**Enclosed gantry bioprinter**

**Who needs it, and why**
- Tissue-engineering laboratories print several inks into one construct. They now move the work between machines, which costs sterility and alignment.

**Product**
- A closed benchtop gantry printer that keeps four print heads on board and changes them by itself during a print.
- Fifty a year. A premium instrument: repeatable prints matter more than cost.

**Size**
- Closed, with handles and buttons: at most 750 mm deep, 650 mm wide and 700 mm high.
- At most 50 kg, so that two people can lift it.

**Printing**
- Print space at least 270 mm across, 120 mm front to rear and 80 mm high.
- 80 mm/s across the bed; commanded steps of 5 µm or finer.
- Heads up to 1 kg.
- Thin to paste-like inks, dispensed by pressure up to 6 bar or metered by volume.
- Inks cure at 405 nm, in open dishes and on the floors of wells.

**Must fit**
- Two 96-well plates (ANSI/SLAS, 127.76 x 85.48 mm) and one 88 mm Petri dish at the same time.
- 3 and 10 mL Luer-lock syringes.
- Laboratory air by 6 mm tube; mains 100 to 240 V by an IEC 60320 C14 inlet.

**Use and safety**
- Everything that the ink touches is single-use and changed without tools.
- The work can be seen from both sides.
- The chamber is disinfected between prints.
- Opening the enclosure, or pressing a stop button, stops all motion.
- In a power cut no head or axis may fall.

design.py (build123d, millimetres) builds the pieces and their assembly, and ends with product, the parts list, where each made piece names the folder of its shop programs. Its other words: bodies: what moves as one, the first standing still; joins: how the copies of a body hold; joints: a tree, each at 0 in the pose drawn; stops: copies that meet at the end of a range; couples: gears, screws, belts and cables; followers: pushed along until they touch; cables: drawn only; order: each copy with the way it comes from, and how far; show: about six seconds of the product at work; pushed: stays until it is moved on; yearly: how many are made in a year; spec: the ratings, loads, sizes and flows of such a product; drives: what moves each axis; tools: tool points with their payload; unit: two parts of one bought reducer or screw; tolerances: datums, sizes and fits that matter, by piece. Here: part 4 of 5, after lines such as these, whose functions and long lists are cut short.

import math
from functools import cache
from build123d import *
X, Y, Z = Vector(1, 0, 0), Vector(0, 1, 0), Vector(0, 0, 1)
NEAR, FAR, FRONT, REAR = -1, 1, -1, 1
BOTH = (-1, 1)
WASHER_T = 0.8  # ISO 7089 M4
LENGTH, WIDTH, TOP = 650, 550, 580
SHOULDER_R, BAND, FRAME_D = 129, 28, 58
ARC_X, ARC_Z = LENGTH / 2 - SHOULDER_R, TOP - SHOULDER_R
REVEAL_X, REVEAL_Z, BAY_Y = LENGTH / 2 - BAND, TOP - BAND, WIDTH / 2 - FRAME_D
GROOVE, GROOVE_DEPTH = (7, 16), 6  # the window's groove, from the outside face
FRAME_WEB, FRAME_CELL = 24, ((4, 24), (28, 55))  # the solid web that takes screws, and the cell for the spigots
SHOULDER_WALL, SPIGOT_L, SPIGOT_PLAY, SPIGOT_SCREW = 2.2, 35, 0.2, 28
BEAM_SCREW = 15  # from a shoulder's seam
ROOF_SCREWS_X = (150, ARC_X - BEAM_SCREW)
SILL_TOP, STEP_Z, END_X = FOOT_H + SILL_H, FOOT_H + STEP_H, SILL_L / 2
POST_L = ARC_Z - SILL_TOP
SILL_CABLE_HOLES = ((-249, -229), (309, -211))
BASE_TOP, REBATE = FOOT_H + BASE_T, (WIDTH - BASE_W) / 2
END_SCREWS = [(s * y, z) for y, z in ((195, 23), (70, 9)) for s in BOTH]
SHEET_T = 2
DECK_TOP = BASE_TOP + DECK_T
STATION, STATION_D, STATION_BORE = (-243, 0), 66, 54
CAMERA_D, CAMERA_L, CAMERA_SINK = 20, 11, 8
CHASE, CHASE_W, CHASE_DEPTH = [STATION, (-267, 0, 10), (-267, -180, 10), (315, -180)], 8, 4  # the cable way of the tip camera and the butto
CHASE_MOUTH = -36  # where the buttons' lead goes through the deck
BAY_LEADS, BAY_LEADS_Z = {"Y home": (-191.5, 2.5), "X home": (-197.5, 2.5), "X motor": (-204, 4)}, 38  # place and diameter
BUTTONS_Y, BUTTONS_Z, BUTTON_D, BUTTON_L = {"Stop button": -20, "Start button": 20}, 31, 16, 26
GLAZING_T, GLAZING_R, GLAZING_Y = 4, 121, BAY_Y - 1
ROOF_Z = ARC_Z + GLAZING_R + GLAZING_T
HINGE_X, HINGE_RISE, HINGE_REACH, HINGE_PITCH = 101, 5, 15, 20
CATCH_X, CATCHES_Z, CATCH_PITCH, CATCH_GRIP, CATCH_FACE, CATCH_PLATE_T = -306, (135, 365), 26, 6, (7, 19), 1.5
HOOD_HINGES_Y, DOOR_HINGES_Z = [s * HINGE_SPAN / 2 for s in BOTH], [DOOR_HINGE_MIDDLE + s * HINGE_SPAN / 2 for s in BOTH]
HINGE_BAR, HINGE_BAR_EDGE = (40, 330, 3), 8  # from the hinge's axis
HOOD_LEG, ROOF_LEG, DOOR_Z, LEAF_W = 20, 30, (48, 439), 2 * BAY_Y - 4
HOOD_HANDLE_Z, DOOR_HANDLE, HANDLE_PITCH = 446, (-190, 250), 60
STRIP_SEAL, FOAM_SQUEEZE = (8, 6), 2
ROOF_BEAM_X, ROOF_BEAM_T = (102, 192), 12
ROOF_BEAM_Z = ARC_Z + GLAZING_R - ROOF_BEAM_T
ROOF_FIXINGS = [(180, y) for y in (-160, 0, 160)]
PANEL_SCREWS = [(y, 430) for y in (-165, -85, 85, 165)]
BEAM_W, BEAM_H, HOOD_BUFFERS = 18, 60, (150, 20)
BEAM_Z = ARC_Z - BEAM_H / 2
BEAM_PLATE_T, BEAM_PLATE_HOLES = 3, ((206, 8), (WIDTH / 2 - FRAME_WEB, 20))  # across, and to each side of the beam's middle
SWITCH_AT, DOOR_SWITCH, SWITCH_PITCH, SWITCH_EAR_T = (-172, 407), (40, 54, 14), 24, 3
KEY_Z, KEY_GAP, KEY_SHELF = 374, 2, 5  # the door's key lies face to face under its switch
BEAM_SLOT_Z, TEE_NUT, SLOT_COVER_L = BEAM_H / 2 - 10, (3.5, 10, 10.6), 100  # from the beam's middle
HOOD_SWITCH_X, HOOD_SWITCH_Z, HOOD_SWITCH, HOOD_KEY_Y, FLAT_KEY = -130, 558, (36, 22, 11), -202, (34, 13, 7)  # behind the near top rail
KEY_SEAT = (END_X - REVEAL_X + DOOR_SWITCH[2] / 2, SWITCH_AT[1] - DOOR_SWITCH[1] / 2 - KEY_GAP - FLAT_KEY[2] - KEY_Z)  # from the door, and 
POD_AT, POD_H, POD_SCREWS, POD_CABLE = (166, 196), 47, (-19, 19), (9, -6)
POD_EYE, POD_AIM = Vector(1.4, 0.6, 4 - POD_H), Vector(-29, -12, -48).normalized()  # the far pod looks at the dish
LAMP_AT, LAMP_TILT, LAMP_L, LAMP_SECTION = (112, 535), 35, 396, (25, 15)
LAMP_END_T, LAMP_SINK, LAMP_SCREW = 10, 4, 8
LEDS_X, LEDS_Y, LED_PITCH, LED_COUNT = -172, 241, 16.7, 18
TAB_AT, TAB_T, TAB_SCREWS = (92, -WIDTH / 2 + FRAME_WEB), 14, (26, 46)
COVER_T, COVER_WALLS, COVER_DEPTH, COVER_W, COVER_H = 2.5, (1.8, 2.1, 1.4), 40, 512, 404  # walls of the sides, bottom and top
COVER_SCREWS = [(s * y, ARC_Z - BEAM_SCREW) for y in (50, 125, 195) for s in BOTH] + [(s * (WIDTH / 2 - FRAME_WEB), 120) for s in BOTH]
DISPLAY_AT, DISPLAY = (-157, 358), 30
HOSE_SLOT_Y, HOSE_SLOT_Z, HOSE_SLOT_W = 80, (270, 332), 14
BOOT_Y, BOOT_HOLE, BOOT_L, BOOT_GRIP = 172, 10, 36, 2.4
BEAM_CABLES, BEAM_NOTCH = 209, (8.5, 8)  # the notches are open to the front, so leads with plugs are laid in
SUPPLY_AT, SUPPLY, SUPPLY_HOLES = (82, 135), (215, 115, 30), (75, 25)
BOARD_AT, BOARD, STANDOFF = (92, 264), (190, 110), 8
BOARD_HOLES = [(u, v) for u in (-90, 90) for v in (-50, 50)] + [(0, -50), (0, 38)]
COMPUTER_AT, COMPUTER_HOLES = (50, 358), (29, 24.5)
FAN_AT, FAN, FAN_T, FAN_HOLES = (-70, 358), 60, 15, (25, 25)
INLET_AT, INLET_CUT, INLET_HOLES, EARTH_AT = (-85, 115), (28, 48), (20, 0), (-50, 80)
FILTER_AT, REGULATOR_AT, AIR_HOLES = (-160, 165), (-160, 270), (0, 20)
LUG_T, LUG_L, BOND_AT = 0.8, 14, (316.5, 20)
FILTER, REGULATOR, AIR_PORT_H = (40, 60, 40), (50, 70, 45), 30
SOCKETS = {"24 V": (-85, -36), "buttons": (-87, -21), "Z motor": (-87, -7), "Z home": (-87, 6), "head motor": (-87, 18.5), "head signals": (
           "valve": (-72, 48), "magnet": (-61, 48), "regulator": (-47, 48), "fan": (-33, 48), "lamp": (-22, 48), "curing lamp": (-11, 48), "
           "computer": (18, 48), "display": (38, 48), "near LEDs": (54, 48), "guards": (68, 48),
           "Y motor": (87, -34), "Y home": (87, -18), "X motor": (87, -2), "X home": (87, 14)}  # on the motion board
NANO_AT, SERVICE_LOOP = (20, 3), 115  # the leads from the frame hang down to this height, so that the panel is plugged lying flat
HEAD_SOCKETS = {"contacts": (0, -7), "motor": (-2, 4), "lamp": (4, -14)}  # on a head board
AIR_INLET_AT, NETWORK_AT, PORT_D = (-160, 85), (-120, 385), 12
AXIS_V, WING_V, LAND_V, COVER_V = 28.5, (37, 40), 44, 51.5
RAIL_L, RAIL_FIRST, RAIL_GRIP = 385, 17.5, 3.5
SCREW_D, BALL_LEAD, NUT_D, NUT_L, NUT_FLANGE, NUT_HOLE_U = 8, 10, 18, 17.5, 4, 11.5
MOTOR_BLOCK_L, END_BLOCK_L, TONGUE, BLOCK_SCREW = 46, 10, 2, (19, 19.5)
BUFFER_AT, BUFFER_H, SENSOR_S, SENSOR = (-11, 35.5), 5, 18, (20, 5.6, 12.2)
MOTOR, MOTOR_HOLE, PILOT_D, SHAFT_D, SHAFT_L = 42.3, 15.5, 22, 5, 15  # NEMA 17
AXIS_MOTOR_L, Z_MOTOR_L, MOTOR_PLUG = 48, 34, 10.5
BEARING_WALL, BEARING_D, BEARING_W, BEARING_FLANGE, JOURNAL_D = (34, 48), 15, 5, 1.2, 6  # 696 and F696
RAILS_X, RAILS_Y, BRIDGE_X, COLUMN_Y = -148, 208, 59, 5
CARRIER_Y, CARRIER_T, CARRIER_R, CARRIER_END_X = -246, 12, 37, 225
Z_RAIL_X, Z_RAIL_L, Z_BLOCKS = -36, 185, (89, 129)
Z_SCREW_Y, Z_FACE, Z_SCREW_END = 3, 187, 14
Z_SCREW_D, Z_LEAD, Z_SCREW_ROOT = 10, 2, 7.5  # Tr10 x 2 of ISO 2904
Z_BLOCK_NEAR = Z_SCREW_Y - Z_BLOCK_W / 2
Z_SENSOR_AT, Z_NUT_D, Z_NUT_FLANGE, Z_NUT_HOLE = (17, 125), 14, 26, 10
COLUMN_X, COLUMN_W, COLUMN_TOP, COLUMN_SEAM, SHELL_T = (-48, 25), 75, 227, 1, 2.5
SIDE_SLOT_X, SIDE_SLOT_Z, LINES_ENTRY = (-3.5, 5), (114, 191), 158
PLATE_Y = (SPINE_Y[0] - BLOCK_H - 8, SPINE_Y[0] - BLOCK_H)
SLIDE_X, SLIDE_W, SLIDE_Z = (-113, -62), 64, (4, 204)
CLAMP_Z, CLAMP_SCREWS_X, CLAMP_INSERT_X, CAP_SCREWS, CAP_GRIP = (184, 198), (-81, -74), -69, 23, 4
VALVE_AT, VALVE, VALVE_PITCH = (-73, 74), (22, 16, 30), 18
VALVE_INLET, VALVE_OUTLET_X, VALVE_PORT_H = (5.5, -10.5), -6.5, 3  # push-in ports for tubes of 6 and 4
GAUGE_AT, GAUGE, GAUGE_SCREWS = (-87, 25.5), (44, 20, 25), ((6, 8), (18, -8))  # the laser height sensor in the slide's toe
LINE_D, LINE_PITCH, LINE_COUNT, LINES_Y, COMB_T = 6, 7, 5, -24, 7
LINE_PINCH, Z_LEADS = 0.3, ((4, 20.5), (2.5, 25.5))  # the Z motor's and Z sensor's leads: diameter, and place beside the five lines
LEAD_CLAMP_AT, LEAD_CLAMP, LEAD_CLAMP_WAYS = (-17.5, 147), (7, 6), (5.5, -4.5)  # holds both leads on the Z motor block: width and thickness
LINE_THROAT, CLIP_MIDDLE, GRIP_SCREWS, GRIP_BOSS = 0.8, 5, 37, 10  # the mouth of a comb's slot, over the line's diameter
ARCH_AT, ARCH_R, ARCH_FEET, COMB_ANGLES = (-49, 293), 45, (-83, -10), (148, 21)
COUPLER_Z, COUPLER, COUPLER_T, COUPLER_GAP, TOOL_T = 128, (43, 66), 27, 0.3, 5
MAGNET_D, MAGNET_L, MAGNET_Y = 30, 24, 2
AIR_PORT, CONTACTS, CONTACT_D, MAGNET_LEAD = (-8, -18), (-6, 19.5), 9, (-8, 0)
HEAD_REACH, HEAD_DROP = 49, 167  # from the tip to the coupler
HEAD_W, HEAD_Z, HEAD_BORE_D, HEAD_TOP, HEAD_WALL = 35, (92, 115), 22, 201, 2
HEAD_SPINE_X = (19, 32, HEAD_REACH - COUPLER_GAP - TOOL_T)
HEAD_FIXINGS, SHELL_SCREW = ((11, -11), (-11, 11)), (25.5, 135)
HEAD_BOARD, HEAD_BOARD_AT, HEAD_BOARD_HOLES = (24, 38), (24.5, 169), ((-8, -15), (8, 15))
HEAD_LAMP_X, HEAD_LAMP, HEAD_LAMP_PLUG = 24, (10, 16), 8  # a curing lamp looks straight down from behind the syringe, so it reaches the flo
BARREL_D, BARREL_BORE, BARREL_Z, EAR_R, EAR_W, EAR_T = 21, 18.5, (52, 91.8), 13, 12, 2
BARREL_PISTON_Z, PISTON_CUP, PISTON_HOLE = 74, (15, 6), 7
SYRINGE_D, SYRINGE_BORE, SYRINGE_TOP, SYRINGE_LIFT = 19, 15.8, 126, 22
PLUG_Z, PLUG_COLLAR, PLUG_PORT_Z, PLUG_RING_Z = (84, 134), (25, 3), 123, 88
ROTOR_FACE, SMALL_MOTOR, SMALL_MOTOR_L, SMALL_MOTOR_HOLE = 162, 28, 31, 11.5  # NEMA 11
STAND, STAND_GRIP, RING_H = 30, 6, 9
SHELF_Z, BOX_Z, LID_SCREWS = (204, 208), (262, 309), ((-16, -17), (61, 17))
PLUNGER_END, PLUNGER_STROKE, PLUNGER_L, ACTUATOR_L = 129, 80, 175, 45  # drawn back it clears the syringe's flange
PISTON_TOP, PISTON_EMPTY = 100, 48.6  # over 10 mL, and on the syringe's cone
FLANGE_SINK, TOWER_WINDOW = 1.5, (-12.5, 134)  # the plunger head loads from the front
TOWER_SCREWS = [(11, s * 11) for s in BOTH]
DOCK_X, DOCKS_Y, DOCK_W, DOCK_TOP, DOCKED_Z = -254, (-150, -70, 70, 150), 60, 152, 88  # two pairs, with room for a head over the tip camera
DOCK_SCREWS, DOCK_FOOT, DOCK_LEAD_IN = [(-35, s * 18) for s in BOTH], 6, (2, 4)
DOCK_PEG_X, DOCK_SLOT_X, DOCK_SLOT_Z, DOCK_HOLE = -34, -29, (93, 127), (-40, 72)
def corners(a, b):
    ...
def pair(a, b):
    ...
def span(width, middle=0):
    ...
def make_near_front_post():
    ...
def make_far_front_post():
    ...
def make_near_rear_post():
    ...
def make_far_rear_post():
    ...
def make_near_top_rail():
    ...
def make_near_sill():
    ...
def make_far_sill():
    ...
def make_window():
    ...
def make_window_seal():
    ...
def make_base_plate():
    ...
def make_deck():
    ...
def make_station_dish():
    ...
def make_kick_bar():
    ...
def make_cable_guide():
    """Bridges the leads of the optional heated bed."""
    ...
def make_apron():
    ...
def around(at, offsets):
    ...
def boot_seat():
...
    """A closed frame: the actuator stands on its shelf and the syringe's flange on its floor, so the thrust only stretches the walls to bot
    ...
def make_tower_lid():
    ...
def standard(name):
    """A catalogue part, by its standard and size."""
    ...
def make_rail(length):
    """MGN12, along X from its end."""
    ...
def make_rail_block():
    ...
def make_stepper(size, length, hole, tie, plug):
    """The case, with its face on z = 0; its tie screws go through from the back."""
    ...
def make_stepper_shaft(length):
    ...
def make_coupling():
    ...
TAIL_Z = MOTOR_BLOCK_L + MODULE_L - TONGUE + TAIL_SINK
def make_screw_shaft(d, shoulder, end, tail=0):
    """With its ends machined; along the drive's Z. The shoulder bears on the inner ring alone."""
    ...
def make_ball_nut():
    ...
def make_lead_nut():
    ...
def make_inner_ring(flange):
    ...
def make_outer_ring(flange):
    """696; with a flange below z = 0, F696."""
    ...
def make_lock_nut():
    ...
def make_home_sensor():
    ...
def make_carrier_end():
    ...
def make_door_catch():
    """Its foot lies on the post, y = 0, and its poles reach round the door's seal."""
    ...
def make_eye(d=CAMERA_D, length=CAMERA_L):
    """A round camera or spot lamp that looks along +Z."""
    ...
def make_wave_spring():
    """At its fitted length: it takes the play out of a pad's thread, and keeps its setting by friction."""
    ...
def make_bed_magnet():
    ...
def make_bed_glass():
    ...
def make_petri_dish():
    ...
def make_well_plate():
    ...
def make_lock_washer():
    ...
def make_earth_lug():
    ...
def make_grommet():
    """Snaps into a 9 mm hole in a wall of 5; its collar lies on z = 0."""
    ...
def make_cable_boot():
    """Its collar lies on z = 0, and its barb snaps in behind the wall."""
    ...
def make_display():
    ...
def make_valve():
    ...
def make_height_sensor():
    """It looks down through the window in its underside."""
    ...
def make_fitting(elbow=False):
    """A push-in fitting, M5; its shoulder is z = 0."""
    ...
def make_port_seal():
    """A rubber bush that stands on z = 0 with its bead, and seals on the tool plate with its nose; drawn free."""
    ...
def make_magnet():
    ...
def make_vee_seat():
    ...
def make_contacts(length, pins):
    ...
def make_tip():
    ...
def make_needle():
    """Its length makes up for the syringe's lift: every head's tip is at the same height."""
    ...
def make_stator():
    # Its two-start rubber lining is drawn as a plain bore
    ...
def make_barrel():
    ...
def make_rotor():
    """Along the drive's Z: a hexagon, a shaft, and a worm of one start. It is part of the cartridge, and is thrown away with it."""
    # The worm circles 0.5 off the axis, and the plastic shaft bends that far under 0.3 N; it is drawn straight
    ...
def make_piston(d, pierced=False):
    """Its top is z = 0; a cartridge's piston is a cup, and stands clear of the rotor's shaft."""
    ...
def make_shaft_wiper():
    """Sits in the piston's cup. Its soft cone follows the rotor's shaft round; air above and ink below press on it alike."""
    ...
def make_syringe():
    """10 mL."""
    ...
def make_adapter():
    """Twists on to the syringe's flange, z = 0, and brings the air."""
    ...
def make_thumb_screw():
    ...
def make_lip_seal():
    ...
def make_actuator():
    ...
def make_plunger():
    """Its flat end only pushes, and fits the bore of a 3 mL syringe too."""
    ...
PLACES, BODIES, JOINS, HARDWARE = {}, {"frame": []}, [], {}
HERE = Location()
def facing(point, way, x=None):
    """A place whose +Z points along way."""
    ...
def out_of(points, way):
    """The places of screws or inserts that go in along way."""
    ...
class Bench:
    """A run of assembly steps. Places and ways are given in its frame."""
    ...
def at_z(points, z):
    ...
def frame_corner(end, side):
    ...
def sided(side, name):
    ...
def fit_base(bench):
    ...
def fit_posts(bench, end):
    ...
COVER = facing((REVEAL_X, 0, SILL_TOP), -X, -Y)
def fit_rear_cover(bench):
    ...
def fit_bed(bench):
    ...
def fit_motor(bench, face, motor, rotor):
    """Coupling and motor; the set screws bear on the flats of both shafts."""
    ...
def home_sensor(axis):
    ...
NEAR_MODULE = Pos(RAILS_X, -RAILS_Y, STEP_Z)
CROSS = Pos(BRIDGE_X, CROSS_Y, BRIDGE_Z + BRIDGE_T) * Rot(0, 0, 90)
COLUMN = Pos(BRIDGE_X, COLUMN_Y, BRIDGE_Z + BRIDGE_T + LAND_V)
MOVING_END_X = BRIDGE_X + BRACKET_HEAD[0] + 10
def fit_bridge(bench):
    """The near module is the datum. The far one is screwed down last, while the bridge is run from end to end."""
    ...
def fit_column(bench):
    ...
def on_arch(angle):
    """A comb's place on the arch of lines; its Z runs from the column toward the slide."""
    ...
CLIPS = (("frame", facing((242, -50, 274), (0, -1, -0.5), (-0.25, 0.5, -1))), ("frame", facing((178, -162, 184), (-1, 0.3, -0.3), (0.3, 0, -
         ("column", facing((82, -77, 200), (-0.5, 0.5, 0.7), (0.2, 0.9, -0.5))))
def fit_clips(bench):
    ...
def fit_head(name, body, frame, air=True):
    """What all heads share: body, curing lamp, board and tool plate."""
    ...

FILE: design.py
def shell_fixings(fit, *args, proud=0):
    for s in BOTH:
        fit(*args, [(SHELL_SCREW[0], s * (HEAD_W / 2 - HEAD_WALL - 0.3 + proud), SHELL_SCREW[1])], Y * -s)


MOUNTED = COLUMN * Pos(SLIDE_X[0] - HEAD_REACH, 0, COUPLER_Z - HEAD_DROP)
ROTOR_PLACE = facing((0, 0, ROTOR_FACE), -Z, -X)


def fit_cartridge():
    """All that the ink wets. It comes sterile, and goes on and off as one by a quarter turn, in which the drive shaft turns with it."""
    cartridge = Bench("cartridge", "slide", MOUNTED)
    barrel = cartridge.put("Barrel")
    cartridge.put("Tip", way=-Z, on=cartridge.put("Stator", way=-Z))
    cartridge.put("Dispensing rotor", ROTOR_PLACE, body="rotor")
    piston = Bench("barrel piston", "slide", MOUNTED * Pos(0, 0, BARREL_PISTON_Z))
    piston.put("Shaft wiper", on=piston.put("Barrel piston", on=barrel))
    cartridge.bring(piston)
    return cartridge


def fit_rotary_head():
    head, shell, plate = fit_head("rotary head", "slide", MOUNTED)
    shell_fixings(head.inserts, shell)
    JOINS.append([plate, "Holding magnet-1", "magnet"])
    plug = Bench("barrel plug", "slide", MOUNTED)
    body = plug.put("Barrel plug")
    plug.put("ORING 16x1.5", Pos(0, 0, PLUG_RING_Z), -Z)
    plug.put("Lip seal", Pos(0, 0, PLUG_Z[1] - 4), on=body)
    plug.put("Straight fitting", facing((PLUG_FLAT, 0, PLUG_PORT_Z), X, Z), X)
    head.bring(plug)
    stand = head.put("Motor stand")
    head.inserts(stand, at_z(small_motor_screws(), ROTOR_FACE), -Z, size="M2.5x4")
    head.screws("ISO4762 M3x12", at_z(HEAD_FIXINGS, HEAD_Z[1] + STAND_GRIP), -Z)
    head.bring(fit_cartridge(), -Z)
    head.steps[-1]["turn"] = {"at": list(MOUNTED.position), "axis": [0, 0, 1], "angle": 90}
    head.put("Drive shaft", ROTOR_PLACE, body="rotor")
    fit_motor(head, ROTOR_PLACE, "Rotor motor", "rotor")
    head.screws("ISO4762 M2.5x35", at_z(small_motor_screws(), ROTOR_FACE + SMALL_MOTOR_L), -Z)
    head.put("Rotary shell")
    shell_fixings(head.screws, "ISO7380 M3x8", proud=HEAD_WALL + 0.3)
    return head


def filled_syringe(head, lift, tip, piston, body=None):
    syringe = Bench(f"{head.name} syringe", head.body, head.frame * Pos(0, 0, lift))
    barrel = syringe.put("Syringe")
    syringe.put(tip, Pos(0, 0, -lift), -Z, on=barrel)
    syringe.put("Syringe piston", Pos(0, 0, piston), body=body, on=None if body else barrel)
    return syringe, barrel


SECOND_PNEUMATIC, PNEUMATIC, PLUNGER = (Pos(DOCK_X, y, DOCKED_Z) for y in DOCKS_Y[1:])  # the first dock is the rotary head's


def fit_docked_heads(bench):
    middle = HEAD_Z[1] + RING_H / 2
    thumb_screw = [(0, -SYRINGE_D / 2 - 9, middle)]
    def fit_pneumatic_head(name, place, dock):
        head, shell, _ = fit_head(name, "frame", place)
        head.inserts(head.put("Syringe ring"), [(0, -STAND / 2, middle)], Y, size="M3x4")
        head.screws("ISO4762 M3x12", at_z(HEAD_FIXINGS, HEAD_Z[1] + STAND_GRIP - 0.2), -Z)
        head.put("Syringe collar", Pos(0, 0, HEAD_Z[1] + RING_H))
        syringe, barrel = filled_syringe(head, SYRINGE_LIFT, "Needle", 70)
        syringe.put("Air adapter", Pos(0, 0, SYRINGE_TOP), on=barrel, turn={"at": list(place.position), "axis": [0, 0, 1], "angle": 90})
        head.bring(syringe)
        head.screws("Thumb screw", thumb_screw, Y)
        bench.bring(head)
        JOINS.append([shell, dock, "rests"])
    bench.put("Syringe sleeve", Pos(DOCK_X + DOCK_PEG_X, DOCKS_Y[2], DECK_TOP + DOCK_FOOT), on="Dock-3", join="rests")
    fit_pneumatic_head("pneumatic head", PNEUMATIC, "Dock-3")
    head, shell, _ = fit_head("plunger head", "frame", PLUNGER, air=False)
    shell_fixings(head.inserts, shell)
    tower = Bench("tower", frame=PLUNGER)
    frame = tower.put("Plunger tower")
    tower.inserts(frame, at_z(LID_SCREWS, BOX_Z[1]), -Z)
    tower.inserts(frame, at_z(TOWER_SCREWS, HEAD_Z[1]), Z)
    tower.inserts(frame, [(0, -HEAD_W / 2, middle)], Y, size="M3x4")
    tower.inserts(frame, at_z(small_motor_screws(), SHELF_Z[1]), -Z, size="M2.5x4")
    tower.unit(("Plunger actuator", Pos(0, 0, SHELF_Z[1])), ("Plunger", Pos(0, 0, PLUNGER_END), "plunger"))
    tower.screws("ISO4762 M2.5x50", at_z(small_motor_screws(), SHELF_Z[1] + ACTUATOR_L), -Z)
    tower.put("Tower lid", Pos(0, 0, BOX_Z[1]))
    tower.screws("ISO10642 M3x8", at_z(LID_SCREWS, BOX_Z[1] + 3), -Z)
    head.bring(tower)
    head.screws("ISO4762 M3x12", at_z(TOWER_SCREWS, HEAD_Z[1] - STAND_GRIP), Z)
    shell_fixings(head.screws, "ISO7380 M3x8", proud=HEAD_WALL + 0.3)
    head.bring(filled_syringe(head, 0, "Tip", PISTON_TOP, "piston")[0], path=[[0, 0, FLANGE_SINK + 0.5], [-60, 0, 0]])
    head.screws("Thumb screw", thumb_screw, Y)
    bench.bring(head)
    JOINS.append([shell, "Dock-4", "rests"])
    fit_pneumatic_head("second pneumatic head", SECOND_PNEUMATIC, "Dock-2")


def fit_side(bench, side):
    """A window, and over it the arch of top rail and shoulders."""
    place = facing((0, side * (WIDTH / 2 - sum(GROOVE) / 2), SILL_TOP), -Y, X)
    window = Bench(sided(side, "window").lower())
    window.put("Window", place)
    window.put("Window seal", place, in_place="wound")  # a closed ring that is stretched over the pane
    bench.bring(window)
    arch, middle = Bench(sided(side, "arch").lower()), SHOULDER_R - BAND / 2
    rail = arch.put(sided(side, "top rail"), Pos(0, side * WIDTH / 2, TOP))
    for end in BOTH:
        place = facing((end * ARC_X, side * WIDTH / 2, ARC_Z), Y * -side, X * end if end == side else Z)
        shoulder = Bench(f"{frame_corner(end, side).lower()}'s shoulder", frame=place)
        shoulder.inserts(shoulder.put("Shoulder", Rot(0, 0, -45)), at_z([(middle, -SPIGOT_SCREW), (-SPIGOT_SCREW, middle)], FRAME_CELL[1][1] - SPIGOT_PLAY), -Z)
        arch.bring(shoulder, X * end)
    arch.screws("ISO10642 M3x10", [(end * (ARC_X - SPIGOT_SCREW), side * BAY_Y, TOP - BAND / 2) for end in BOTH], Y * side)
    arch.put("LED strip", Pos(LEDS_X, side * LEDS_Y, REVEAL_Z), -Z, on=rail, join="glue")
    if side == NEAR:
        arch.put("Roof tab", Pos(*TAB_AT, TOP))
        arch.screws("ISO4762 M3x10", [(TAB_AT[0] + x, TAB_AT[1], TOP + 4) for x in TAB_SCREWS], -Z)
        arch.put("Hood switch", Pos(HOOD_SWITCH_X, -BAY_Y, HOOD_SWITCH_Z), Y)
        arch.screws("ISO7380 M3x10", [(x, 6 - BAY_Y, HOOD_SWITCH_Z) for x in span(SWITCH_PITCH, HOOD_SWITCH_X)], -Y)
    bench.bring(arch)
    bench.screws("ISO10642 M3x10", [(end * (LENGTH / 2 - BAND / 2), side * BAY_Y, ARC_Z - SPIGOT_SCREW) for end in BOTH], Y * side, 150)
    bench.put(sided(side, "hood seal"), Pos(-ARC_X, side * BAY_Y, ARC_Z), on=rail, join="glue")
    bench.put("Roof seal", facing((ARC_X, side * (BAY_Y - STRIP_SEAL[1] / 2), ARC_Z), -Y, X), on=rail, join="glue")
    door_seal = facing((-END_X, side * BAY_Y, SILL_TOP + (POST_L - BEAM_H) / 2), Z * -side, X)
    bench.put("Door seal", door_seal, -X, on=f"{frame_corner(FRONT, side)}-1", join="glue")


def fit_roof_beams(bench):
    bench.put("Rear beam", Pos(REVEAL_X, 0, ARC_Z - BEAM_SCREW), X)
    roof = Bench("roof beam")
    roof.put("Roof beam", Pos(ROOF_BEAM_X[0], 0, ROOF_BEAM_Z))
    lamp = Bench("lamp")
    lamp.put("Lamp bar", Pos(LAMP_AT[0], 0, LAMP_AT[1]) * Rot(0, LAMP_TILT, 0))
    for side, eye in ((NEAR, "Camera"), (FAR, "Curing lamp")):
        pod = Bench(sided(side, "pod").lower(), frame=Pos(POD_AT[0], side * POD_AT[1], ROOF_BEAM_Z))
        body = pod.put("Roof pod")
        pod.inserts(body, [(u, 0, 0) for u in POD_SCREWS], -Z)
        pod.put(eye, facing(POD_SEAT, POD_AIM), POD_AIM, on=body, join="glue")
        roof.bring(pod, -Z)
        end = Pos(LAMP_AT[0], side * LAMP_L / 2, LAMP_AT[1])
        holder = lamp.put(sided(side, "lamp holder"), end, Y * side)
        lamp.inserts(holder, [(0, side * (LAMP_END_T / 2 - LAMP_SINK), ROOF_BEAM_Z - LAMP_AT[1])], -Z, end)
        lamp.screws("ISO7380 M3x12", [(LAMP_SCREW, side * (LAMP_END_T - LAMP_SINK), 0)], Y * -side, within=end * Rot(0, LAMP_TILT, 0))
    roof.bring(lamp, -Z)
    roof.screws("ISO4762 M3x12", at_z(roof_hangers(), ROOF_BEAM_Z + ROOF_BEAM_T - 6), -Z)
    bench.bring(roof)
    for side in BOTH:
        points = [(x, TOP - BAND / 2) for x in ROOF_SCREWS_X] + [(LENGTH / 2 - BAND / 2, ARC_Z - BEAM_SCREW)]
        bench.screws("ISO7380 M6x70", [(x, side * WIDTH / 2, z) for x, z in points], Y * -side)
    bench.screws("ISO7380 M4x10", on_face(COVER_SCREWS[:-2], REVEAL_X - COVER_T), X)


def fit_front_beam(bench):
    inner, outer = BEAM_PLATE_HOLES
    front = Bench("front beam", frame=Pos(-REVEAL_X, 0, BEAM_Z))
    beam = front.put("Front beam")
    ears = span(SWITCH_PITCH, SWITCH_AT[0])
    for y in reversed(ears):
        front.put("Tee nut", Pos(-2, y, BEAM_SLOT_Z), -Y)
    front.put("Door switch", facing((0, SWITCH_AT[0], SWITCH_AT[1] - BEAM_Z), X, Y), X)
    front.screws("ISO7380 M4x8", [(SWITCH_EAR_T, y, BEAM_SLOT_Z) for y in ears], -X)
    front.put("Slot cover", Pos(0, 0, -BEAM_SLOT_Z), X, on=beam, join="snap")
    front.put("Beam seal", facing((-BEAM_W, 0, -BEAM_H / 2), -Y, Z), -X, on=beam, join="glue")
    front.several("FOOT 8x2", [facing((-BEAM_W, s * HOOD_BUFFERS[0], HOOD_BUFFERS[1]), X) for s in BOTH], -Z, on=beam, join="glue")
    bench.bring(front, -X)
    for side in BOTH:
        from_above = [[18, 0, 0], [0, 0, 35], [0, -side * 60, 0], [0, 0, 300]]
        bench.put("Beam plate", front.frame * facing((0, side * inner[0], 0), X, Y * side), path=from_above)
        holes = out_of([(BEAM_PLATE_T, side * y, s * z) for y, z in (inner, outer) for s in BOTH], -X)
        bench.step([bench.place("ISO7380 M4x10", front.frame * hole) for hole in holes], X, path=from_above)


PANEL = facing((END_X, 0, 0), -X, -Y)
BOARD_Z, BONDS_Z = STANDOFF - SHEET_T, 3 * LUG_T + 3.2


def fit_back_panel(bench):
    panel = Bench("back panel", frame=PANEL)
    sheet = panel.put("Back panel")
    for piece, at, holes, size, screw in (("Motion board", BOARD_AT, BOARD_HOLES, "M3", "ISO7380 M3x6"), ("Computer", COMPUTER_AT, corners(*COMPUTER_HOLES), "M2.5", "ISO4762 M2.5x6")):
        posts = around(at, holes)
        panel.several(f"STANDOFF {size}x{STANDOFF}", [Pos(*p, -SHEET_T) for p in posts], -Z, on=sheet)
        panel.put(piece, Pos(*at, BOARD_Z))
        panel.screws(screw, at_z(posts, BOARD_Z + 1.6), -Z)
    # The inlet's earth goes on first and is locked by a nut of its own; the bonds to supply and base lie under a second nut.
    panel.put("STUD M4x18", Pos(*EARTH_AT, -SHEET_T), -Z, on=sheet)
    for z, stack in ((0, (("Lock washer", 0), ("Earth lug", 180), ("Lock washer", 0), ("ISO4032 M4", 0))),
                     (BONDS_Z, (("Earth lug", 90), ("Earth lug", 270), ("Lock washer", 0), ("ISO4032 M4", 0)))):
        for k, (piece, turn) in enumerate(stack):
            panel.put(piece, Pos(*EARTH_AT, z + k * LUG_T) * Rot(0, 0, turn))
    for piece, at, holes, screw in (("Power supply", SUPPLY_AT, corners(*SUPPLY_HOLES), "M4x6"), ("Fan", FAN_AT, corners(*FAN_HOLES), "M4x25"),
                                    ("Air filter", FILTER_AT, pair(*AIR_HOLES), "M3x6"), ("Pressure regulator", REGULATOR_AT, pair(*AIR_HOLES), "M3x6")):
        panel.put(piece, Pos(*at))
        panel.screws(f"ISO7380 {screw}", at_z(around(at, holes), -SHEET_T), Z)
    panel.screws("ISO10511 M4", at_z(around(FAN_AT, corners(*FAN_HOLES)), FAN_T), -Z)
    panel.put("Mains inlet", Pos(*INLET_AT, -SHEET_T), -Z)
    ears = around(INLET_AT, pair(*INLET_HOLES))
    panel.screws("ISO10642 M3x8", at_z(ears, -SHEET_T - 2.5), Z)
    panel.several("ISO4032 M3", [Pos(*p) for p in ears])
    for piece, at in (("Air inlet", AIR_INLET_AT), ("Network socket", NETWORK_AT)):
        panel.put(piece, Pos(*at, -SHEET_T), -Z)
        panel.put("Port nut", Pos(*at))
    bench.put("Rear roof", Pos(ARC_X, 0, ARC_Z), (1, 0, 1))
    bench.screws("ISO7089 M4", at_z(ROOF_FIXINGS, ROOF_Z), -Z)
    bench.screws("ISO7380 M4x12", at_z(ROOF_FIXINGS, ROOF_Z + WASHER_T), -Z)
    bench.bring(panel, X)
    bench.screws("ISO7380 M4x10", on_face(END_SCREWS, END_X + SHEET_T), -X)
    bench.screws("ISO7380 M4x12", on_face(PANEL_SCREWS, END_X + SHEET_T), -X)


HOOD_HINGES = [Pos(HINGE_X, y, ROOF_Z) for y in HOOD_HINGES_Y]
DOOR_HINGES = [facing((-LENGTH / 2, GLAZING_Y, z), -X, Y) for z in DOOR_HINGES_Z]


def hang(bench, leaf, pane, hinges, screw, way):
    """Bolts hinges to a hood or door, through its pane and its bar, and hangs it."""
    def holes(side, z):
        return [(side * HINGE_REACH, y, z) for y in span(HINGE_PITCH)]
    inside, middle = -GLAZING_T - HINGE_BAR[2], Pos((hinges[1].position - hinges[0].position) / 2) * hinges[0]
    leaf.put("Hinge bar", middle * Pos(0, 0, inside), -middle.z_axis.direction, 30, on=pane, join="glue")
    for hinge in hinges:
        leaf.unit((f"{leaf.name.title()} hinge base", hinge, "frame"), (f"{leaf.name.title()} hinge leaf", hinge), within=hinge)
        leaf.screws("ISO7380 M4x20", holes(-1, 4), -Z, within=hinge)
        leaf.screws("ISO10511 M4", holes(-1, inside), Z, 30, within=hinge)
    bench.bring(leaf, way)
    for hinge in hinges:
        bench.screws(screw, holes(1, 4), -Z, within=hinge)


def fit_handle(leaf, place):
    handle = Bench(f"{leaf.name} handle", leaf.body, place)
    handle.inserts(handle.put("Handle"), pair(HANDLE_PITCH / 2, 0), Z)
    leaf.bring(handle, -X)
    leaf.screws("ISO7380 M3x10", at_z(pair(HANDLE_PITCH / 2, 0), -GLAZING_T), Z, within=place)


def fit_hood_and_door(bench):
    hood = Bench("hood", "hood")
    pane = hood.put("Hood", Pos(-ARC_X, 0, ARC_Z))
    hood.put("Hood key", Pos(HOOD_SWITCH_X, HOOD_KEY_Y, ROOF_Z - GLAZING_T), -Z, 30)
    hood.screws("ISO7380 M3x8", [(x, HOOD_KEY_Y, ROOF_Z) for x in span(SWITCH_PITCH, HOOD_SWITCH_X)], -Z)
    fit_handle(hood, facing((-END_X, 0, HOOD_HANDLE_Z), -X, -Y))
    hang(bench, hood, pane, HOOD_HINGES, "ISO7380 M4x16", Z)
    door = Bench("door", "door")
    pane = door.put("Door", facing((-LENGTH / 2, 0, DOOR_Z[0]), X, Y))
    for z in CATCHES_Z:
        door.put("Catch plate", Pos(-END_X, -BAY_Y, z), X, on=pane, join="glue")
    fit_handle(door, facing((-LENGTH / 2, *DOOR_HANDLE), -X, Z))
    key, (reach, seat) = Bench("door key", "door", Pos(-END_X, SWITCH_AT[0], KEY_Z)), KEY_SEAT
    key.inserts(key.put("Key bracket"), [(0, y, 0) for y in span(SWITCH_PITCH)], X)
    key.put("Switch key", facing((reach, 0, seat), -Z, Y))
    key.screws("ISO7380 M3x10", [(reach, y, seat - KEY_SHELF) for y in span(SWITCH_PITCH)], Z)
    door.bring(key, X)
    door.screws("ISO7380 M3x10", [(-LENGTH / 2, y, KEY_Z) for y in span(SWITCH_PITCH, SWITCH_AT[0])], X)
    hang(bench, door, pane, DOOR_HINGES, "ISO7380 M4x8", -X)


def fit_printer():
    bench = Bench()
    fit_base(bench)
    fit_posts(bench, REAR)
    fit_rear_cover(bench)
    fit_bed(bench)
    fit_bridge(bench)
    fit_column(bench)
    fit_clips(bench)
    bench.bring(fit_rotary_head(), -X, 100)
    fit_docked_heads(bench)
    fit_posts(bench, FRONT)
    for side in BOTH:
        fit_side(bench, side)
    fit_roof_beams(bench)
    fit_front_beam(bench)
    fit_back_panel(bench)
    fit_hood_and_door(bench)
    return bench.steps


ORDER = fit_printer()


# ======== Cables and air lines
BLACK, BLUE, GREY = "black rubber", "#2456e0 plastic", "grey plastic"


def run(body, d, *corners, within=HERE):
    """Points and directions along straight runs that are joined by bends of a little over three diameters."""
    points = [(within * Pos(corner)).position for corner in corners]
    ways = [(b - a).normalized() for a, b in zip(points, points[1:])]
    through = [(points[0], ways[0])]
    for corner, before, after in zip(points[1:], ways, ways[1:]):
        reach = max(3.4 * d * math.tan(math.radians(before.get_angle(after)) / 2), d)
        through += [(corner - before * reach, before), (corner + after * reach, after)]
    through.append((points[-1], ways[-1]))
    return [[body, list(point), list(way)] for point, way in through]


def passing(body, place, across=0, beside=0):
    return [body, list((place * Pos(across, beside, 0)).position), list(place.z_axis.direction)]


def threaded(body, place, *hole):
    """Straight through a comb or clip."""
    return [passing(body, place * Pos(0, 0, z), *hole) for z in span(COMB_T)]


def cable(d, finish, through):
    return {"d": d, "finish": finish, "through": through}


def fixed(d, finish, *corners, body="frame", within=HERE):
    return cable(d, finish, run(body, d, *corners, within=within))


def twin(*corners):
    """A figure-of-eight lead: plus and minus side by side."""
    return [fixed(1.5, "white plastic", *[Vector(corner) + Vector(0.55, 0.55, 0.55) * s for corner in corners]) for s in BOTH]


def bay(u, v, w):
    """A point in front of the back panel."""
    return (PANEL * Pos(u, v, w)).position


def plug(name, lift=34):
    """Rises from a socket of the motion board."""
    u, v = around(BOARD_AT, [SOCKETS[name]])[0]
    return bay(u, v, BOARD_Z + 1.6), bay(u, v, lift)

def slack(u0, u1, top, w, low=SERVICE_LOOP):
    """A service loop: it hangs down in the bay at u0, and comes up again at u1."""
    return bay(u0, top, w), bay(u0, low, w), bay(u1, low, w), bay(u1, top, w)


def panel_wiring():
    (iu, iv), (eu, ev), terminals = INLET_AT, EARTH_AT, SUPPLY_AT[0] - SUPPLY[0] / 2 + 14
    (au, av), (ru, rv), (cu, cv), ((nu, nv),) = AIR_INLET_AT, REGULATOR_AT, COMPUTER_AT, around(BOARD_AT, [NANO_AT])
    mains = [fixed(2.5, finish, (iu, iv + dv, 42), (iu, iv + dv, 53), (-45, iv + dv, 53), (-45, iv + dv, 24), (terminals, iv + dv, 24), within=PANEL)
             for finish, dv in (("brown plastic", 12), ("#2456e0 plastic", 2))]
    earths = [fixed(2.5, "green plastic", *corners, within=PANEL) for corners in (
        ((iu, iv - 12, 42), (iu, iv - 12, 53), (eu - 26, ev, 53), (eu - 26, ev, LUG_T + 2), (eu - LUG_L, ev, LUG_T + 2)),
        ((eu, ev + LUG_L, BONDS_Z + 2), (eu, ev + 25, BONDS_Z + 2), (eu, ev + 25, 25), (terminals, ev + 25, 25)))]
    bond, lug = Vector(*BOND_AT, BASE_TOP + LUG_T + 2), bay(eu, ev - LUG_L, BONDS_Z + LUG_T + 2)
    earths.append(fixed(2.5, "green plastic", lug, lug - Z * 24, (bond.X - 2, 120, lug.Z - 24), (bond.X, 120, bond.Z), bond + Y * LUG_L))
    low = [fixed(2.5, finish, *[p + Z * dv for p in plug("24 V", 24)], bay(-32 - dv, 228 + dv, 24), bay(-32 - dv, 160 - dv, 24), bay(terminals, 160 - dv, 24))
           for finish, dv in (("red plastic", 2.5), (BLACK, -2.5))]
    return mains + earths + low + [
        fixed(3, GREY, *plug("computer"), bay(cu, cv - 12, 34), bay(cu, cv - 12, BOARD_Z + 16)),
        fixed(3, GREY, (nu + 22, nv, 13), (nu + 46, nv, 13), (nu + 46, nv + 14, 30), (nu + 46, cv - 6, 24), (cu + 54, cv - 6, 19), within=PANEL),
        fixed(3, BLACK, *plug("fan", 22), bay(-10, 326, 22), bay(-22, 340, 8), bay(FAN_AT[0] + FAN / 2, 340, 8)),
        fixed(3, GREY, *plug("regulator", 50), bay(-60, 255, 50), bay(-110, 255, 30), bay(ru + REGULATOR[0] / 2, 255, 30)),
        fixed(3, GREY, *plug("display", 34), *slack(130, 157, 290, 36, SERVICE_LOOP + 30), bay(-DISPLAY_AT[0], 330, 22), bay(-DISPLAY_AT[0], DISPLAY_AT[1], 22), bay(-DISPLAY_AT[0], DISPLAY_AT[1], 40)),
        fixed(4, GREY, (*NETWORK_AT, 12), (*NETWORK_AT, 40), (cu + 44, cv + 15, 40), (cu + 44, cv + 15, BOARD_Z + 17), within=PANEL),
        fixed(LINE_D, BLUE, (au, av, 9), (au, av, AIR_PORT_H), (au, FILTER_AT[1] - FILTER[1] / 2 - 8, AIR_PORT_H), within=PANEL),
        fixed(LINE_D, BLUE, (ru, FILTER_AT[1] + FILTER[1] / 2 + 8, AIR_PORT_H), (ru, rv - REGULATOR[1] / 2 - 8, AIR_PORT_H), within=PANEL)]


def in_carrier(y, start, end):
    low, high, bend = SILL_TOP + CARRIER_T / 2, SILL_TOP + CARRIER_T / 2 + 2 * CARRIER_R, -100
    return [["frame", [start, y, low], [-1, 0, 0]], ["bridge", [bend, y, low], [-1, 0, 0]], ["bridge", [bend - CARRIER_R, y, low + CARRIER_R], [0, 0, 1]],
            ["bridge", [bend, y, high], [1, 0, 0]], ["bridge", [end, y, high], [1, 0, 0]]]


def gantry_wiring():
    (front, rear), (outer, inner), (cu, cv) = SILL_CABLE_HOLES, span(CARRIER_T, CARRIER_Y), COMPUTER_AT
    low, high, plug_z = SILL_TOP + CARRIER_T / 2, SILL_TOP + CARRIER_T / 2 + 2 * CARRIER_R, AXIS_V - MOTOR_PLUG
    x_plug = CROSS * Pos(-MOTOR_BLOCK_L - AXIS_MOTOR_L - 6, -6, plug_z)
    stop, start = (Vector(BUTTON_L - END_X - SHEET_T, y, BUTTONS_Z) for y in BUTTONS_Y.values())
    x_sensor = (CROSS * home_sensor("X") * Pos(-7, SENSOR[1] / 2, 3)).position
    y_sensor = (NEAR_MODULE * home_sensor("Y") * Pos(-7, -SENSOR[1] / 2, 3)).position

    def down(name, x, y, z=BAY_LEADS_Z):
        top = plug(name)
        return *top, (top[1].X, y, top[1].Z - 25), (x, y, 150), (x, y, z)

    def through_seal(name, x):
        y, _ = BAY_LEADS[name]
        return *down(name, x, y), (282, y, BAY_LEADS_Z)

    def in_chase(aside):
        (x, *_), (_, y, _), z = CHASE[1], CHASE[2], BASE_TOP - CHASE_DEPTH / 2
        return (x + aside, y + aside, z), (318, y + aside, z), (318, y + aside, 35)

    def carried(y):
        return in_carrier(y, CARRIER_END_X - 10, MOVING_END_X - 10)
    return [cable(CARRIER_T, "black plastic", carried(y)) for y in (outer, inner)] + [
        fixed(4, BLACK, *down("Y motor", rear[0], -206, 70), (*rear, 50), (*rear, 16), (*front, 16), (*front, STEP_Z + plug_z), (front[0] + 1, -RAILS_Y - 6, STEP_Z + plug_z)),
        fixed(2.5, BLACK, *through_seal("Y home", 317), (262, -176, 44), y_sensor + (0, 10, 0), y_sensor),
        cable(4, BLUE, run("frame", 4, *through_seal("X motor", 317), (268, -224, low), (264, outer, low), (CARRIER_END_X + 10, outer, low)) + carried(outer)
              + run("bridge", 4, (MOVING_END_X + 10, outer, high), (70, outer, high), (100, outer, high + 2), (100, *list(x_plug.position)[1:]), x_plug.position)),
        cable(2.5, BLACK, run("frame", 2.5, *through_seal("X home", 312), (262, -220, low), (258, inner, low), (CARRIER_END_X + 10, inner, low)) + carried(inner)
              + run("bridge", 2.5, (MOVING_END_X + 10, inner, high), (31, inner, high), (31, -215, high), (27, -190, x_sensor.Z), (27, x_sensor.Y, x_sensor.Z), x_sensor)),
        fixed(3, BLACK, (STATION[0] - CAMERA_D / 2, 0, 12), (CHASE[1][0] + 1.8, 0, 12), *in_chase(1.8), (317, -203, 70), (317, -203, cv - 18), bay(150, cv - 18, 14), bay(cu + 54, cv - 18, 14)),
        fixed(3, BLACK, stop, (CHASE[1][0] - 1.8, stop.Y, BUTTONS_Z), (CHASE[1][0] - 1.8, CHASE_MOUTH - 8, 12), *in_chase(-1.8), bay(170, 66, 8), bay(-22, 66, 8),
              bay(-32, 95, 38), bay(-32, 170, 38), bay(-20, 215, 38), *plug("buttons", 38)[::-1]),
        fixed(3, BLACK, stop + Z * 4, stop + (12, 0, 4), start + (12, 0, 4), start + Z * 4)]


def roof_wiring():
    """The lamp bar's lead hangs free to the rear cover; the others lie against the arches and drop through the rear beam."""
    def arch(end, side, radius, angles):
        return [(end * (ARC_X + radius * math.sin(math.radians(a))), side * (BAY_Y - 1.8), ARC_Z + radius * math.cos(math.radians(a))) for a in angles]

    def down(side, radius, dy):
        x, y = ARC_X + radius, side * (BEAM_CABLES + dy)
        return *arch(REAR, side, radius, (8, 24, 40, 56, 72)), (x, y, ARC_Z + 10), (x, y, 400)

    def from_pod(side):
        x, y, z = POD_AT[0], side * POD_AT[1], ROOF_BEAM_Z
        return POD_SEAT + (x, y, z), POD_SEAT + (x, y, z + 8), (x + 3, y + POD_CABLE[0], z + POD_CABLE[1]), (198, y + POD_CABLE[0], z + POD_CABLE[1]), *down(side, 106, -1.9)[1:]

    def from_leds(side):
        x, z = LEDS_X + LED_PITCH * (LED_COUNT - 1) + 8, REVEAL_Z - 1.6
        return (x, side * LEDS_Y, z), (x + 20, side * LEDS_Y, z), (x + 45, side * (BAY_Y - 1.8), z - 1), *down(side, 104.3, 1)
    (cu, cv), boot, switch = COMPUTER_AT, COVER * boot_seat().location, (9 - REVEAL_X, SWITCH_AT[0])
    above, below = ((boot * Pos(0, 0, z)).position for z in (BOOT_L + 20, -22))
    before, behind = ((x, 1.8 - BAY_Y, HOOD_SWITCH_Z) for x in span(HOOD_SWITCH[0], HOOD_SWITCH_X))
    return [
        fixed(4, BLACK, (LAMP_AT[0], 180, LAMP_AT[1] - 9), (LAMP_AT[0] - 4, 180, 508), (150, 180, 498), (215, 176, 478), above, below, bay(-110, 368, 54), bay(30, 368, 54),
              *slack(30, 62, 330, 56, 200)[1:3], bay(62, 290, 54), *plug("lamp", 52)[::-1]),
        fixed(3, BLACK, *from_pod(FAR), bay(-170, 380, 46), bay(56, 380, 46), *slack(56, 84, 285, 46, 200)[1:], *plug("curing lamp", 46)[::-1]),
        fixed(3, BLACK, *from_pod(NEAR), bay(188, 372, 26), *slack(188, 164, 320, 48), bay(140, cv + 5, 14), bay(cu + 54, cv + 5, 14)),
        *twin(*from_leds(FAR), bay(-170, 376, 38), bay(68, 376, 38), *slack(68, 92, 285, 38, 200)[1:], *plug("far LEDs", 38)[::-1]),
        *twin(*from_leds(NEAR), bay(186, 360, 32), *slack(184, 168, 290, 42), *plug("near LEDs", 42)[::-1]),
        fixed(3, BLACK, (*switch, SWITCH_AT[1] + DOOR_SWITCH[1] / 2), (*switch, ARC_Z + 2), *arch(FRONT, NEAR, 107.5, (74, 56, 40, 24, 8)), before),
        fixed(3, BLACK, behind, *down(NEAR, 107.7, 1), bay(192, 360, 30), *slack(192, 172, 290, 36), *plug("guards", 36)[::-1])]


def hose_loop(across):
    """From the rear cover's slot through the clips to the column's slot. It swings out toward the near window: the shortest line is 540 long, and the farthest corner of the travel takes 460."""
    z, x = sum(HOSE_SLOT_Z) / 2 + slot_level(across), sum(SIDE_SLOT_X) / 2
    entry = COLUMN * facing((x, -COLUMN_W / 2 - 1, LINES_ENTRY - 1.5 * across), (0, 0.8, 1))
    turn = facing((234, HOSE_SLOT_Y - 24, z), -Y)
    return z, [passing("frame", turn), *[point for body, place in CLIPS for point in threaded(body, place, across - CLIP_MIDDLE)], passing("column", entry)]


def to_grip(name, k, z):
    """From a socket of the motion board, through a service loop, to the line grip; the loops hang in three layers of two."""
    w, nest = 38 + 7 * (k % 3), 8 * (k // 3)
    return *plug(name, w), *slack(52 - nest, nest - 20, 215, w, SERVICE_LOOP + nest), bay(-HOSE_SLOT_Y, z, 30), (REVEAL_X - COVER_DEPTH, HOSE_SLOT_Y, z)


def air_to_grip(z):
    (ru, rv), u = REGULATOR_AT, -HOSE_SLOT_Y
    return (bay(ru, rv + REGULATOR[1] / 2 + 8, AIR_PORT_H), bay(ru, rv + 80, AIR_PORT_H), bay(ru + 42, rv + 80, 40), *slack(ru + 42, u + 6, 215, 48, 165)[1:],
            bay(u - 24, 270, 34), bay(u, z, 30), (REVEAL_X - COVER_DEPTH, HOSE_SLOT_Y, z))


def air_to_valve():
    """The air line is one tube of 6, from the regulator into the valve's push-in inlet."""
    x, inlet = ARCH_FEET[0] - line_offsets()[0], Vector(VALVE_AT[0] + VALVE_INLET[0], PLATE_Y[0] + VALVE_INLET[1], VALVE_AT[1] + VALVE[2] / 2 + VALVE_PORT_H)
    return run("slide", LINE_D, (x, CLAMP_Y, CLAMP_Z[0]), (x, CLAMP_Y, 150), inlet + Z * 24, inlet, within=COLUMN)[1:]


def hoses():
    lines = []
    for k, (across, name) in enumerate(zip(line_offsets(), ("air", "valve", "magnet", "head signals", "head motor"))):
        z, loop = hose_loop(across)
        rise = [passing("column", COLUMN * Pos(ARCH_FEET[1] + across, LINES_Y, COLUMN_TOP + up)) for up in (-6, 6)]
        arch = [*threaded("column", on_arch(COMB_ANGLES[1]), across), passing("column", on_arch(85), across),
                *threaded("slide", on_arch(COMB_ANGLES[0]), across), passing("slide", on_arch(192), across)]
        drop = [passing("slide", COLUMN * facing((ARCH_FEET[0] - across, CLAMP_Y, level), -Z)) for level in (SLIDE_Z[1] + 8, CLAMP_Z[0])]
        start, end = (to_grip(name, k, z), []) if k else (air_to_grip(z), air_to_valve())
        lines.append(cable(LINE_D, BLUE, run("frame", LINE_D, *start) + loop + rise + arch + drop + end))
    (sx, sz), (cx, cz) = Z_SENSOR_AT, LEAD_CLAMP_AT
    ends = (("Z motor", 0, 18, ((-33, -10, 185), (-25, 0, 198), (-25, 0, Z_FACE + 24))), ("Z home", 5, 13, ((-30, -20, 16), (sx, -20, 16), (sx, 22, 16), (sx, 22, sz - SENSOR[0] / 2))))
    for (name, k, past, inside), (d, across), level in zip(ends, Z_LEADS, LEAD_CLAMP_WAYS):
        z, loop = hose_loop(across)
        entry, clamped = (COLUMN.inverse() * Pos(loop[-1][1])).position, [(x, Z_BLOCK_NEAR - (d - LINE_PINCH) / 2, cz + level) for x in (0, cx - past)]
        lines.append(cable(d, BLACK, run("frame", d, *to_grip(name, k, z)) + loop + run("column", d, entry, *clamped, *inside, within=COLUMN)[1:]))
    return lines


def slide_wiring():
    """The tube from the valve to the coupler, and the cores of the four leads from the clamp on."""
    valve, magnet, signals, motor = ((ARCH_FEET[0] - across, CLAMP_Y, CLAMP_Z[0]) for across in line_offsets()[1:])
    (vx, vz), (cy, cz), port = VALVE_AT, CONTACTS, AIR_PORT[0]
    top, rear = vz + VALVE[2] / 2 + VALVE_PORT_H, SLIDE_X[0] + COUPLER_T
    ways = [(4, BLUE, (vx + VALVE_OUTLET_X, port, top), (vx + VALVE_OUTLET_X, port, COUPLER_Z + AIR_PORT[1] - 10)),
            (3, BLACK, valve, (*valve[:2], 150), (vx, -23, 120), (vx, -23, vz), (vx, PLATE_Y[0] - VALVE[1], vz)),
            (3, BLACK, signals, (*signals[:2], 176), (-80, -25.5, 163), (-97, -25.5, 140), (-97, -25.5, 80), (-97, -6, 58), (-97, -6, GAUGE_AT[1] + GAUGE[2] / 2)),
            (3, BLACK, magnet, (*magnet[:2], 165), (-76, MAGNET_LEAD[0], 142), (-76, MAGNET_LEAD[0], COUPLER_Z), (SLIDE_X[0] + MAGNET_L - COUPLER_GAP, MAGNET_LEAD[0], COUPLER_Z))]
    ways += [(2, GREY, core, (*core[:2], z), (x, cy + dy, z - 2), (x, cy + dy, COUPLER_Z + cz), (rear, cy + dy, COUPLER_Z + cz))
             for core, z, x, dy in ((magnet, 177, -76, -2.2), (signals, 175, -74, 0), (motor, 170, -78, 2.2))]
    return [fixed(*way, body="slide", within=COLUMN) for way in ways]


def head_wiring():
    face, back, (cy, cz) = HEAD_BOARD_AT[0] + 1.6, HEAD_SPINE_X[2], CONTACTS
    (ky, kz), (my, mz), (ly, lz) = ((y, HEAD_BOARD_AT[1] + z) for y, z in HEAD_SOCKETS.values())
    elbow = (back - 6.5, AIR_PORT[0], HEAD_DROP + AIR_PORT[1] - 10)
    adapter = SYRINGE_TOP + SYRINGE_LIFT + 20
    heads, lamp = (("slide", MOUNTED), ("frame", PNEUMATIC), ("frame", SECOND_PNEUMATIC), ("frame", PLUNGER)), Vector(HEAD_LAMP_X, 2, HEAD_Z[0] + HEAD_LAMP[1])
    leads = [fixed(1.5, GREY, (back, cy + dy, HEAD_DROP + cz), (34, cy + dy, HEAD_DROP + cz), (34, ky + dy, kz), (face, ky + dy, kz), body=body, within=head)
             for body, head in heads for dy in BOTH]
    leads += [fixed(1.5, "white plastic", lamp + X * dx, lamp + (dx, 0, 10), (33, ly + dx, 130), (33, ly + dx, lz), (face, ly + dx, lz), body=body, within=head)
              for body, head in heads for dx in span(1.6)]
    return leads + [
        fixed(3, BLACK, (face, my, mz), (37, my, mz), (37, 0, HEAD_TOP - 6.5), (13, 0, HEAD_TOP - 6.5), body="slide", within=MOUNTED),
        fixed(3, BLACK, (face, my, mz), (37.7, my, mz), (37.7, 0, 200), (37.7, 0, 278), (10, 0, 278), (10, 0, SHELF_Z[1] + 50), within=PLUNGER),
        fixed(9, BLACK, (37.7, 0, HEAD_TOP - 3), (37.7, 0, BOX_Z[0] + 5), within=PLUNGER),
        fixed(4, BLUE, elbow, (*elbow[:2], PLUG_PORT_Z), (PLUG_FLAT + 10, 0, PLUG_PORT_Z), body="slide", within=MOUNTED),
        *[fixed(4, "clear", elbow, (*elbow[:2], 123), (19, -7, 124.5), (6, -22, 134), (-22, -24, 150), (-28, -10, 200), (0, 0, 204), (0, 0, adapter), within=head)
          for head in (PNEUMATIC, SECOND_PNEUMATIC)]]


def copies(name, piece):
    return [place * piece for place in PLACES[name]]


def hardware(name):
    return copies(name, standard(HARDWARE[name]))


if __name__ == "__main__":
    assembly = Compound(children=[
        PLACES["Base plate"][0] * make_base_plate(),  # Base plate-1
        PLACES["Near sill"][0] * make_near_sill(),  # Near sill-1
        PLACES["Far sill"][0] * make_far_sill(),  # Far sill-1
        *copies("Grommet", make_grommet()),  # Grommet
        PLACES["Kick bar"][0] * make_kick_bar(),  # Kick bar-1
        *copies("Lock washer", make_lock_washer()),  # Lock washer
        *copies("Earth lug", make_earth_lug()),  # Earth lug
        PLACES["Tip camera"][0] * make_eye(),  # Tip camera-1
        PLACES["Camera"][0] * make_eye(),  # Camera-1
        PLACES["Deck"][0] * make_deck(),  # Deck-1
        PLACES["Station dish"][0] * make_station_dish(),  # Station dish-1
        PLACES["Cable guide"][0] * make_cable_guide(),  # Cable guide-1
        *copies("Dock", make_dock()),  # Dock
        PLACES["Apron"][0] * make_apron(),  # Apron-1
        PLACES["Near rear post"][0] * make_near_rear_post(),  # Near rear post-1
        PLACES["Far rear post"][0] * make_far_rear_post(),  # Far rear post-1
        PLACES["Rear cover"][0] * make_rear_cover(),  # Rear cover-1
        PLACES["Cable boot"][0] * make_cable_boot(),  # Cable boot-1
        PLACES["Pressure display"][0] * make_display(),  # Pressure display-1
        PLACES["Line grip"][0] * make_line_grip(),  # Line grip-1
        PLACES["Grip cap"][0] * make_grip_cap(),  # Grip cap-1
        *copies("Levelling pad", make_levelling_pad()),  # Levelling pad
        *copies("Wave spring", make_wave_spring()),  # Wave spring
        *copies("Bed magnet", make_bed_magnet()),  # Bed magnet
        PLACES["Bed plate"][0] * make_bed_plate(),  # Bed plate-1
        PLACES["Bed glass"][0] * make_bed_glass(),  # Bed glass-1
        PLACES["Dish holder"][0] * make_dish_holder(),  # Dish holder-1
        *copies("Dish pad", make_dish_pad()),  # Dish pad
        PLACES["Plate frame"][0] * make_plate_frame(),  # Plate frame-1
        PLACES["Petri dish"][0] * make_petri_dish(),  # Petri dish-1
        *copies("Well plate", make_well_plate()),  # Well plate
        *copies("Axis housing", make_axis_housing()),  # Axis housing
        *copies("Axis rail", make_rail(RAIL_L)),  # Axis rail
        *copies("Axis rail block", make_rail_block()),  # Axis rail block
        *copies("Carriage", make_carriage()),  # Carriage
        *copies("Ball nut", make_ball_nut()),  # Ball nut
        *copies("Ball screw", make_screw_shaft(SCREW_D, SCREW_D, TAIL_Z, BEARING_W)),  # Ball screw
        *copies("Motor block", make_motor_block()),  # Motor block
        *copies("Fixed bearing outer ring", make_outer_ring(BEARING_FLANGE)),  # Fixed bearing outer ring
        *copies("Fixed bearing inner ring", make_inner_ring(BEARING_FLANGE)),  # Fixed bearing inner ring
        *copies("Lock nut", make_lock_nut()),  # Lock nut
        *copies("Bearing spacer", make_bearing_spacer()),  # Bearing spacer
        *copies("End block", make_end_block()),  # End block
        *copies("End bearing outer ring", make_outer_ring(0)),  # End bearing outer ring
        *copies("End bearing inner ring", make_inner_ring(0)),  # End bearing inner ring
        *copies("Coupling", make_coupling()),  # Coupling
        *copies("Axis motor", make_stepper(MOTOR, AXIS_MOTOR_L, MOTOR_HOLE, 3.2, (span(12), span(6, -MOTOR_PLUG), (-AXIS_MOTOR_L - 8, -AXIS_MOTOR_L)))),  # Axis motor
        *copies("Axis motor shaft", make_stepper_shaft(AXIS_MOTOR_L)),  # Axis motor shaft
        *copies("Motor cover", make_motor_cover()),  # Motor cover
        *copies("Home sensor", make_home_sensor()),  # Home sensor
        *copies("Cover strip", make_cover_strip()),  # Cover strip
        PLACES["Bridge plate"][0] * make_bridge_plate(),  # Bridge plate-1
        PLACES["Carrier bracket"][0] * make_carrier_bracket(),  # Carrier bracket-1
        *copies("Carrier end", make_carrier_end()),  # Carrier end
        PLACES["Spine"][0] * make_spine(),  # Spine-1
        PLACES["Z rail"][0] * make_rail(Z_RAIL_L),  # Z rail-1
        PLACES["Column foot"][0] * make_column_foot(),  # Column foot-1
        *copies("Z rail block", make_rail_block()),  # Z rail block
        PLACES["Slide plate"][0] * make_slide_plate(),  # Slide plate-1
        PLACES["Coupler block"][0] * make_coupler_block(),  # Coupler block-1
        PLACES["Holding magnet"][0] * make_magnet(),  # Holding magnet-1
        *copies("Vee seat", make_vee_seat()),  # Vee seat
        PLACES["Spring contacts"][0] * make_contacts(COUPLER_T, True),  # Spring contacts-1
        PLACES["Port seal"][0] * make_port_seal(),  # Port seal-1
        *copies("Elbow fitting", make_fitting(elbow=True)),  # Elbow fitting
        PLACES["Valve"][0] * make_valve(),  # Valve-1
        PLACES["Height sensor"][0] * make_height_sensor(),  # Height sensor-1
        PLACES["Line clamp"][0] * make_line_clamp(),  # Line clamp-1
        PLACES["Clamp cap"][0] * make_clamp_cap(),  # Clamp cap-1
        PLACES["Nut bracket"][0] * make_nut_bracket(),  # Nut bracket-1
        PLACES["Lead nut"][0] * make_lead_nut(),  # Lead nut-1
        PLACES["Lead screw"][0] * make_screw_shaft(Z_SCREW_D, Z_SCREW_ROOT, Z_FACE - Z_SCREW_END),  # Lead screw-1
        PLACES["Z motor block"][0] * make_z_motor_block(),  # Z motor block-1
        PLACES["Lead clamp"][0] * make_lead_clamp(),  # Lead clamp-1
        PLACES["Z motor"][0] * make_stepper(MOTOR, Z_MOTOR_L, MOTOR_HOLE, 3.2, (span(12), (MOTOR / 2, 27), (-32, -24))),  # Z motor-1
        PLACES["Z motor shaft"][0] * make_stepper_shaft(Z_MOTOR_L),  # Z motor shaft-1
        PLACES["Column back"][0] * make_column_back(),  # Column back-1
        PLACES["Column cover"][0] * make_column_cover(),  # Column cover-1
        PLACES["Slide cover"][0] * make_slide_cover(),  # Slide cover-1
        *copies("Arch comb", make_arch_comb()),  # Arch comb
        *copies("Loop clip", make_loop_clip()),  # Loop clip
        *copies("Head body", make_head_body()),  # Head body
        *copies("Head curing lamp", make_eye(*HEAD_LAMP)),  # Head curing lamp
        *copies("Head board", make_head_board()),  # Head board
        *copies("Tool plate", make_tool_plate()),  # Tool plate
        *copies("Contact pads", make_contacts(TOOL_T, False)),  # Contact pads
        PLACES["Barrel plug"][0] * make_barrel_plug(),  # Barrel plug-1
        PLACES["Lip seal"][0] * make_lip_seal(),  # Lip seal-1
        PLACES["Straight fitting"][0] * make_fitting(),  # Straight fitting-1
        PLACES["Motor stand"][0] * make_motor_stand(),  # Motor stand-1
        PLACES["Drive shaft"][0] * make_drive_shaft(),  # Drive shaft-1
        PLACES["Dispensing rotor"][0] * make_rotor(),  # Dispensing rotor-1
        PLACES["Rotor motor"][0] * make_stepper(SMALL_MOTOR, SMALL_MOTOR_L, SMALL_MOTOR_HOLE, 2.7, ((-13, -7), span(10), (-SMALL_MOTOR_L - 5, -SMALL_MOTOR_L))),  # Rotor motor-1
        PLACES["Rotor motor shaft"][0] * make_stepper_shaft(SMALL_MOTOR_L),  # Rotor motor shaft-1
        PLACES["Rotary shell"][0] * make_rotary_shell(),  # Rotary shell-1
        PLACES["Barrel"][0] * make_barrel(),  # Barrel-1
        PLACES["Barrel piston"][0] * make_piston(BARREL_BORE + 0.06, pierced=True),  # Barrel piston-1
        PLACES["Shaft wiper"][0] * make_shaft_wiper(),  # Shaft wiper-1
        PLACES["Stator"][0] * make_stator(),  # Stator-1
        *copies("Tip", make_tip()),  # Tip
        *copies("Syringe ring", make_syringe_ring()),  # Syringe ring
        *copies("Syringe collar", make_syringe_collar()),  # Syringe collar
        PLACES["Syringe sleeve"][0] * make_syringe_sleeve(),  # Syringe sleeve-1
        PLACES["Plunger body"][0] * make_plunger_body(),  # Plunger body-1
        *copies("Syringe", make_syringe()),  # Syringe
        *copies("Needle", make_needle()),  # Needle
        *copies("Syringe piston", make_piston(SYRINGE_BORE + 0.06)),  # Syringe piston
        *copies("Air adapter", make_adapter()),  # Air adapter
        *copies("Thumb screw", make_thumb_screw()),  # Thumb screw
        PLACES["Plunger tower"][0] * make_plunger_tower(),  # Plunger tower-1
        PLACES["Plunger actuator"][0] * make_actuator(),  # Plunger actuator-1
        PLACES["Plunger"][0] * make_plunger(),  # Plunger-1
        PLACES["Tower lid"][0] * make_tower_lid(),  # Tower lid-1
        PLACES["Near front post"][0] * make_near_front_post(),  # Near front post-1
        *copies("Door catch", make_door_catch()),  # Door catch
        PLACES["Far front post"][0] * make_far_front_post(),  # Far front post-1
        *copies("Window", make_window()),  # Window
        *copies("Window seal", make_window_seal()),  # Window seal
        PLACES["Near top rail"][0] * make_near_top_rail(),  # Near top rail-1
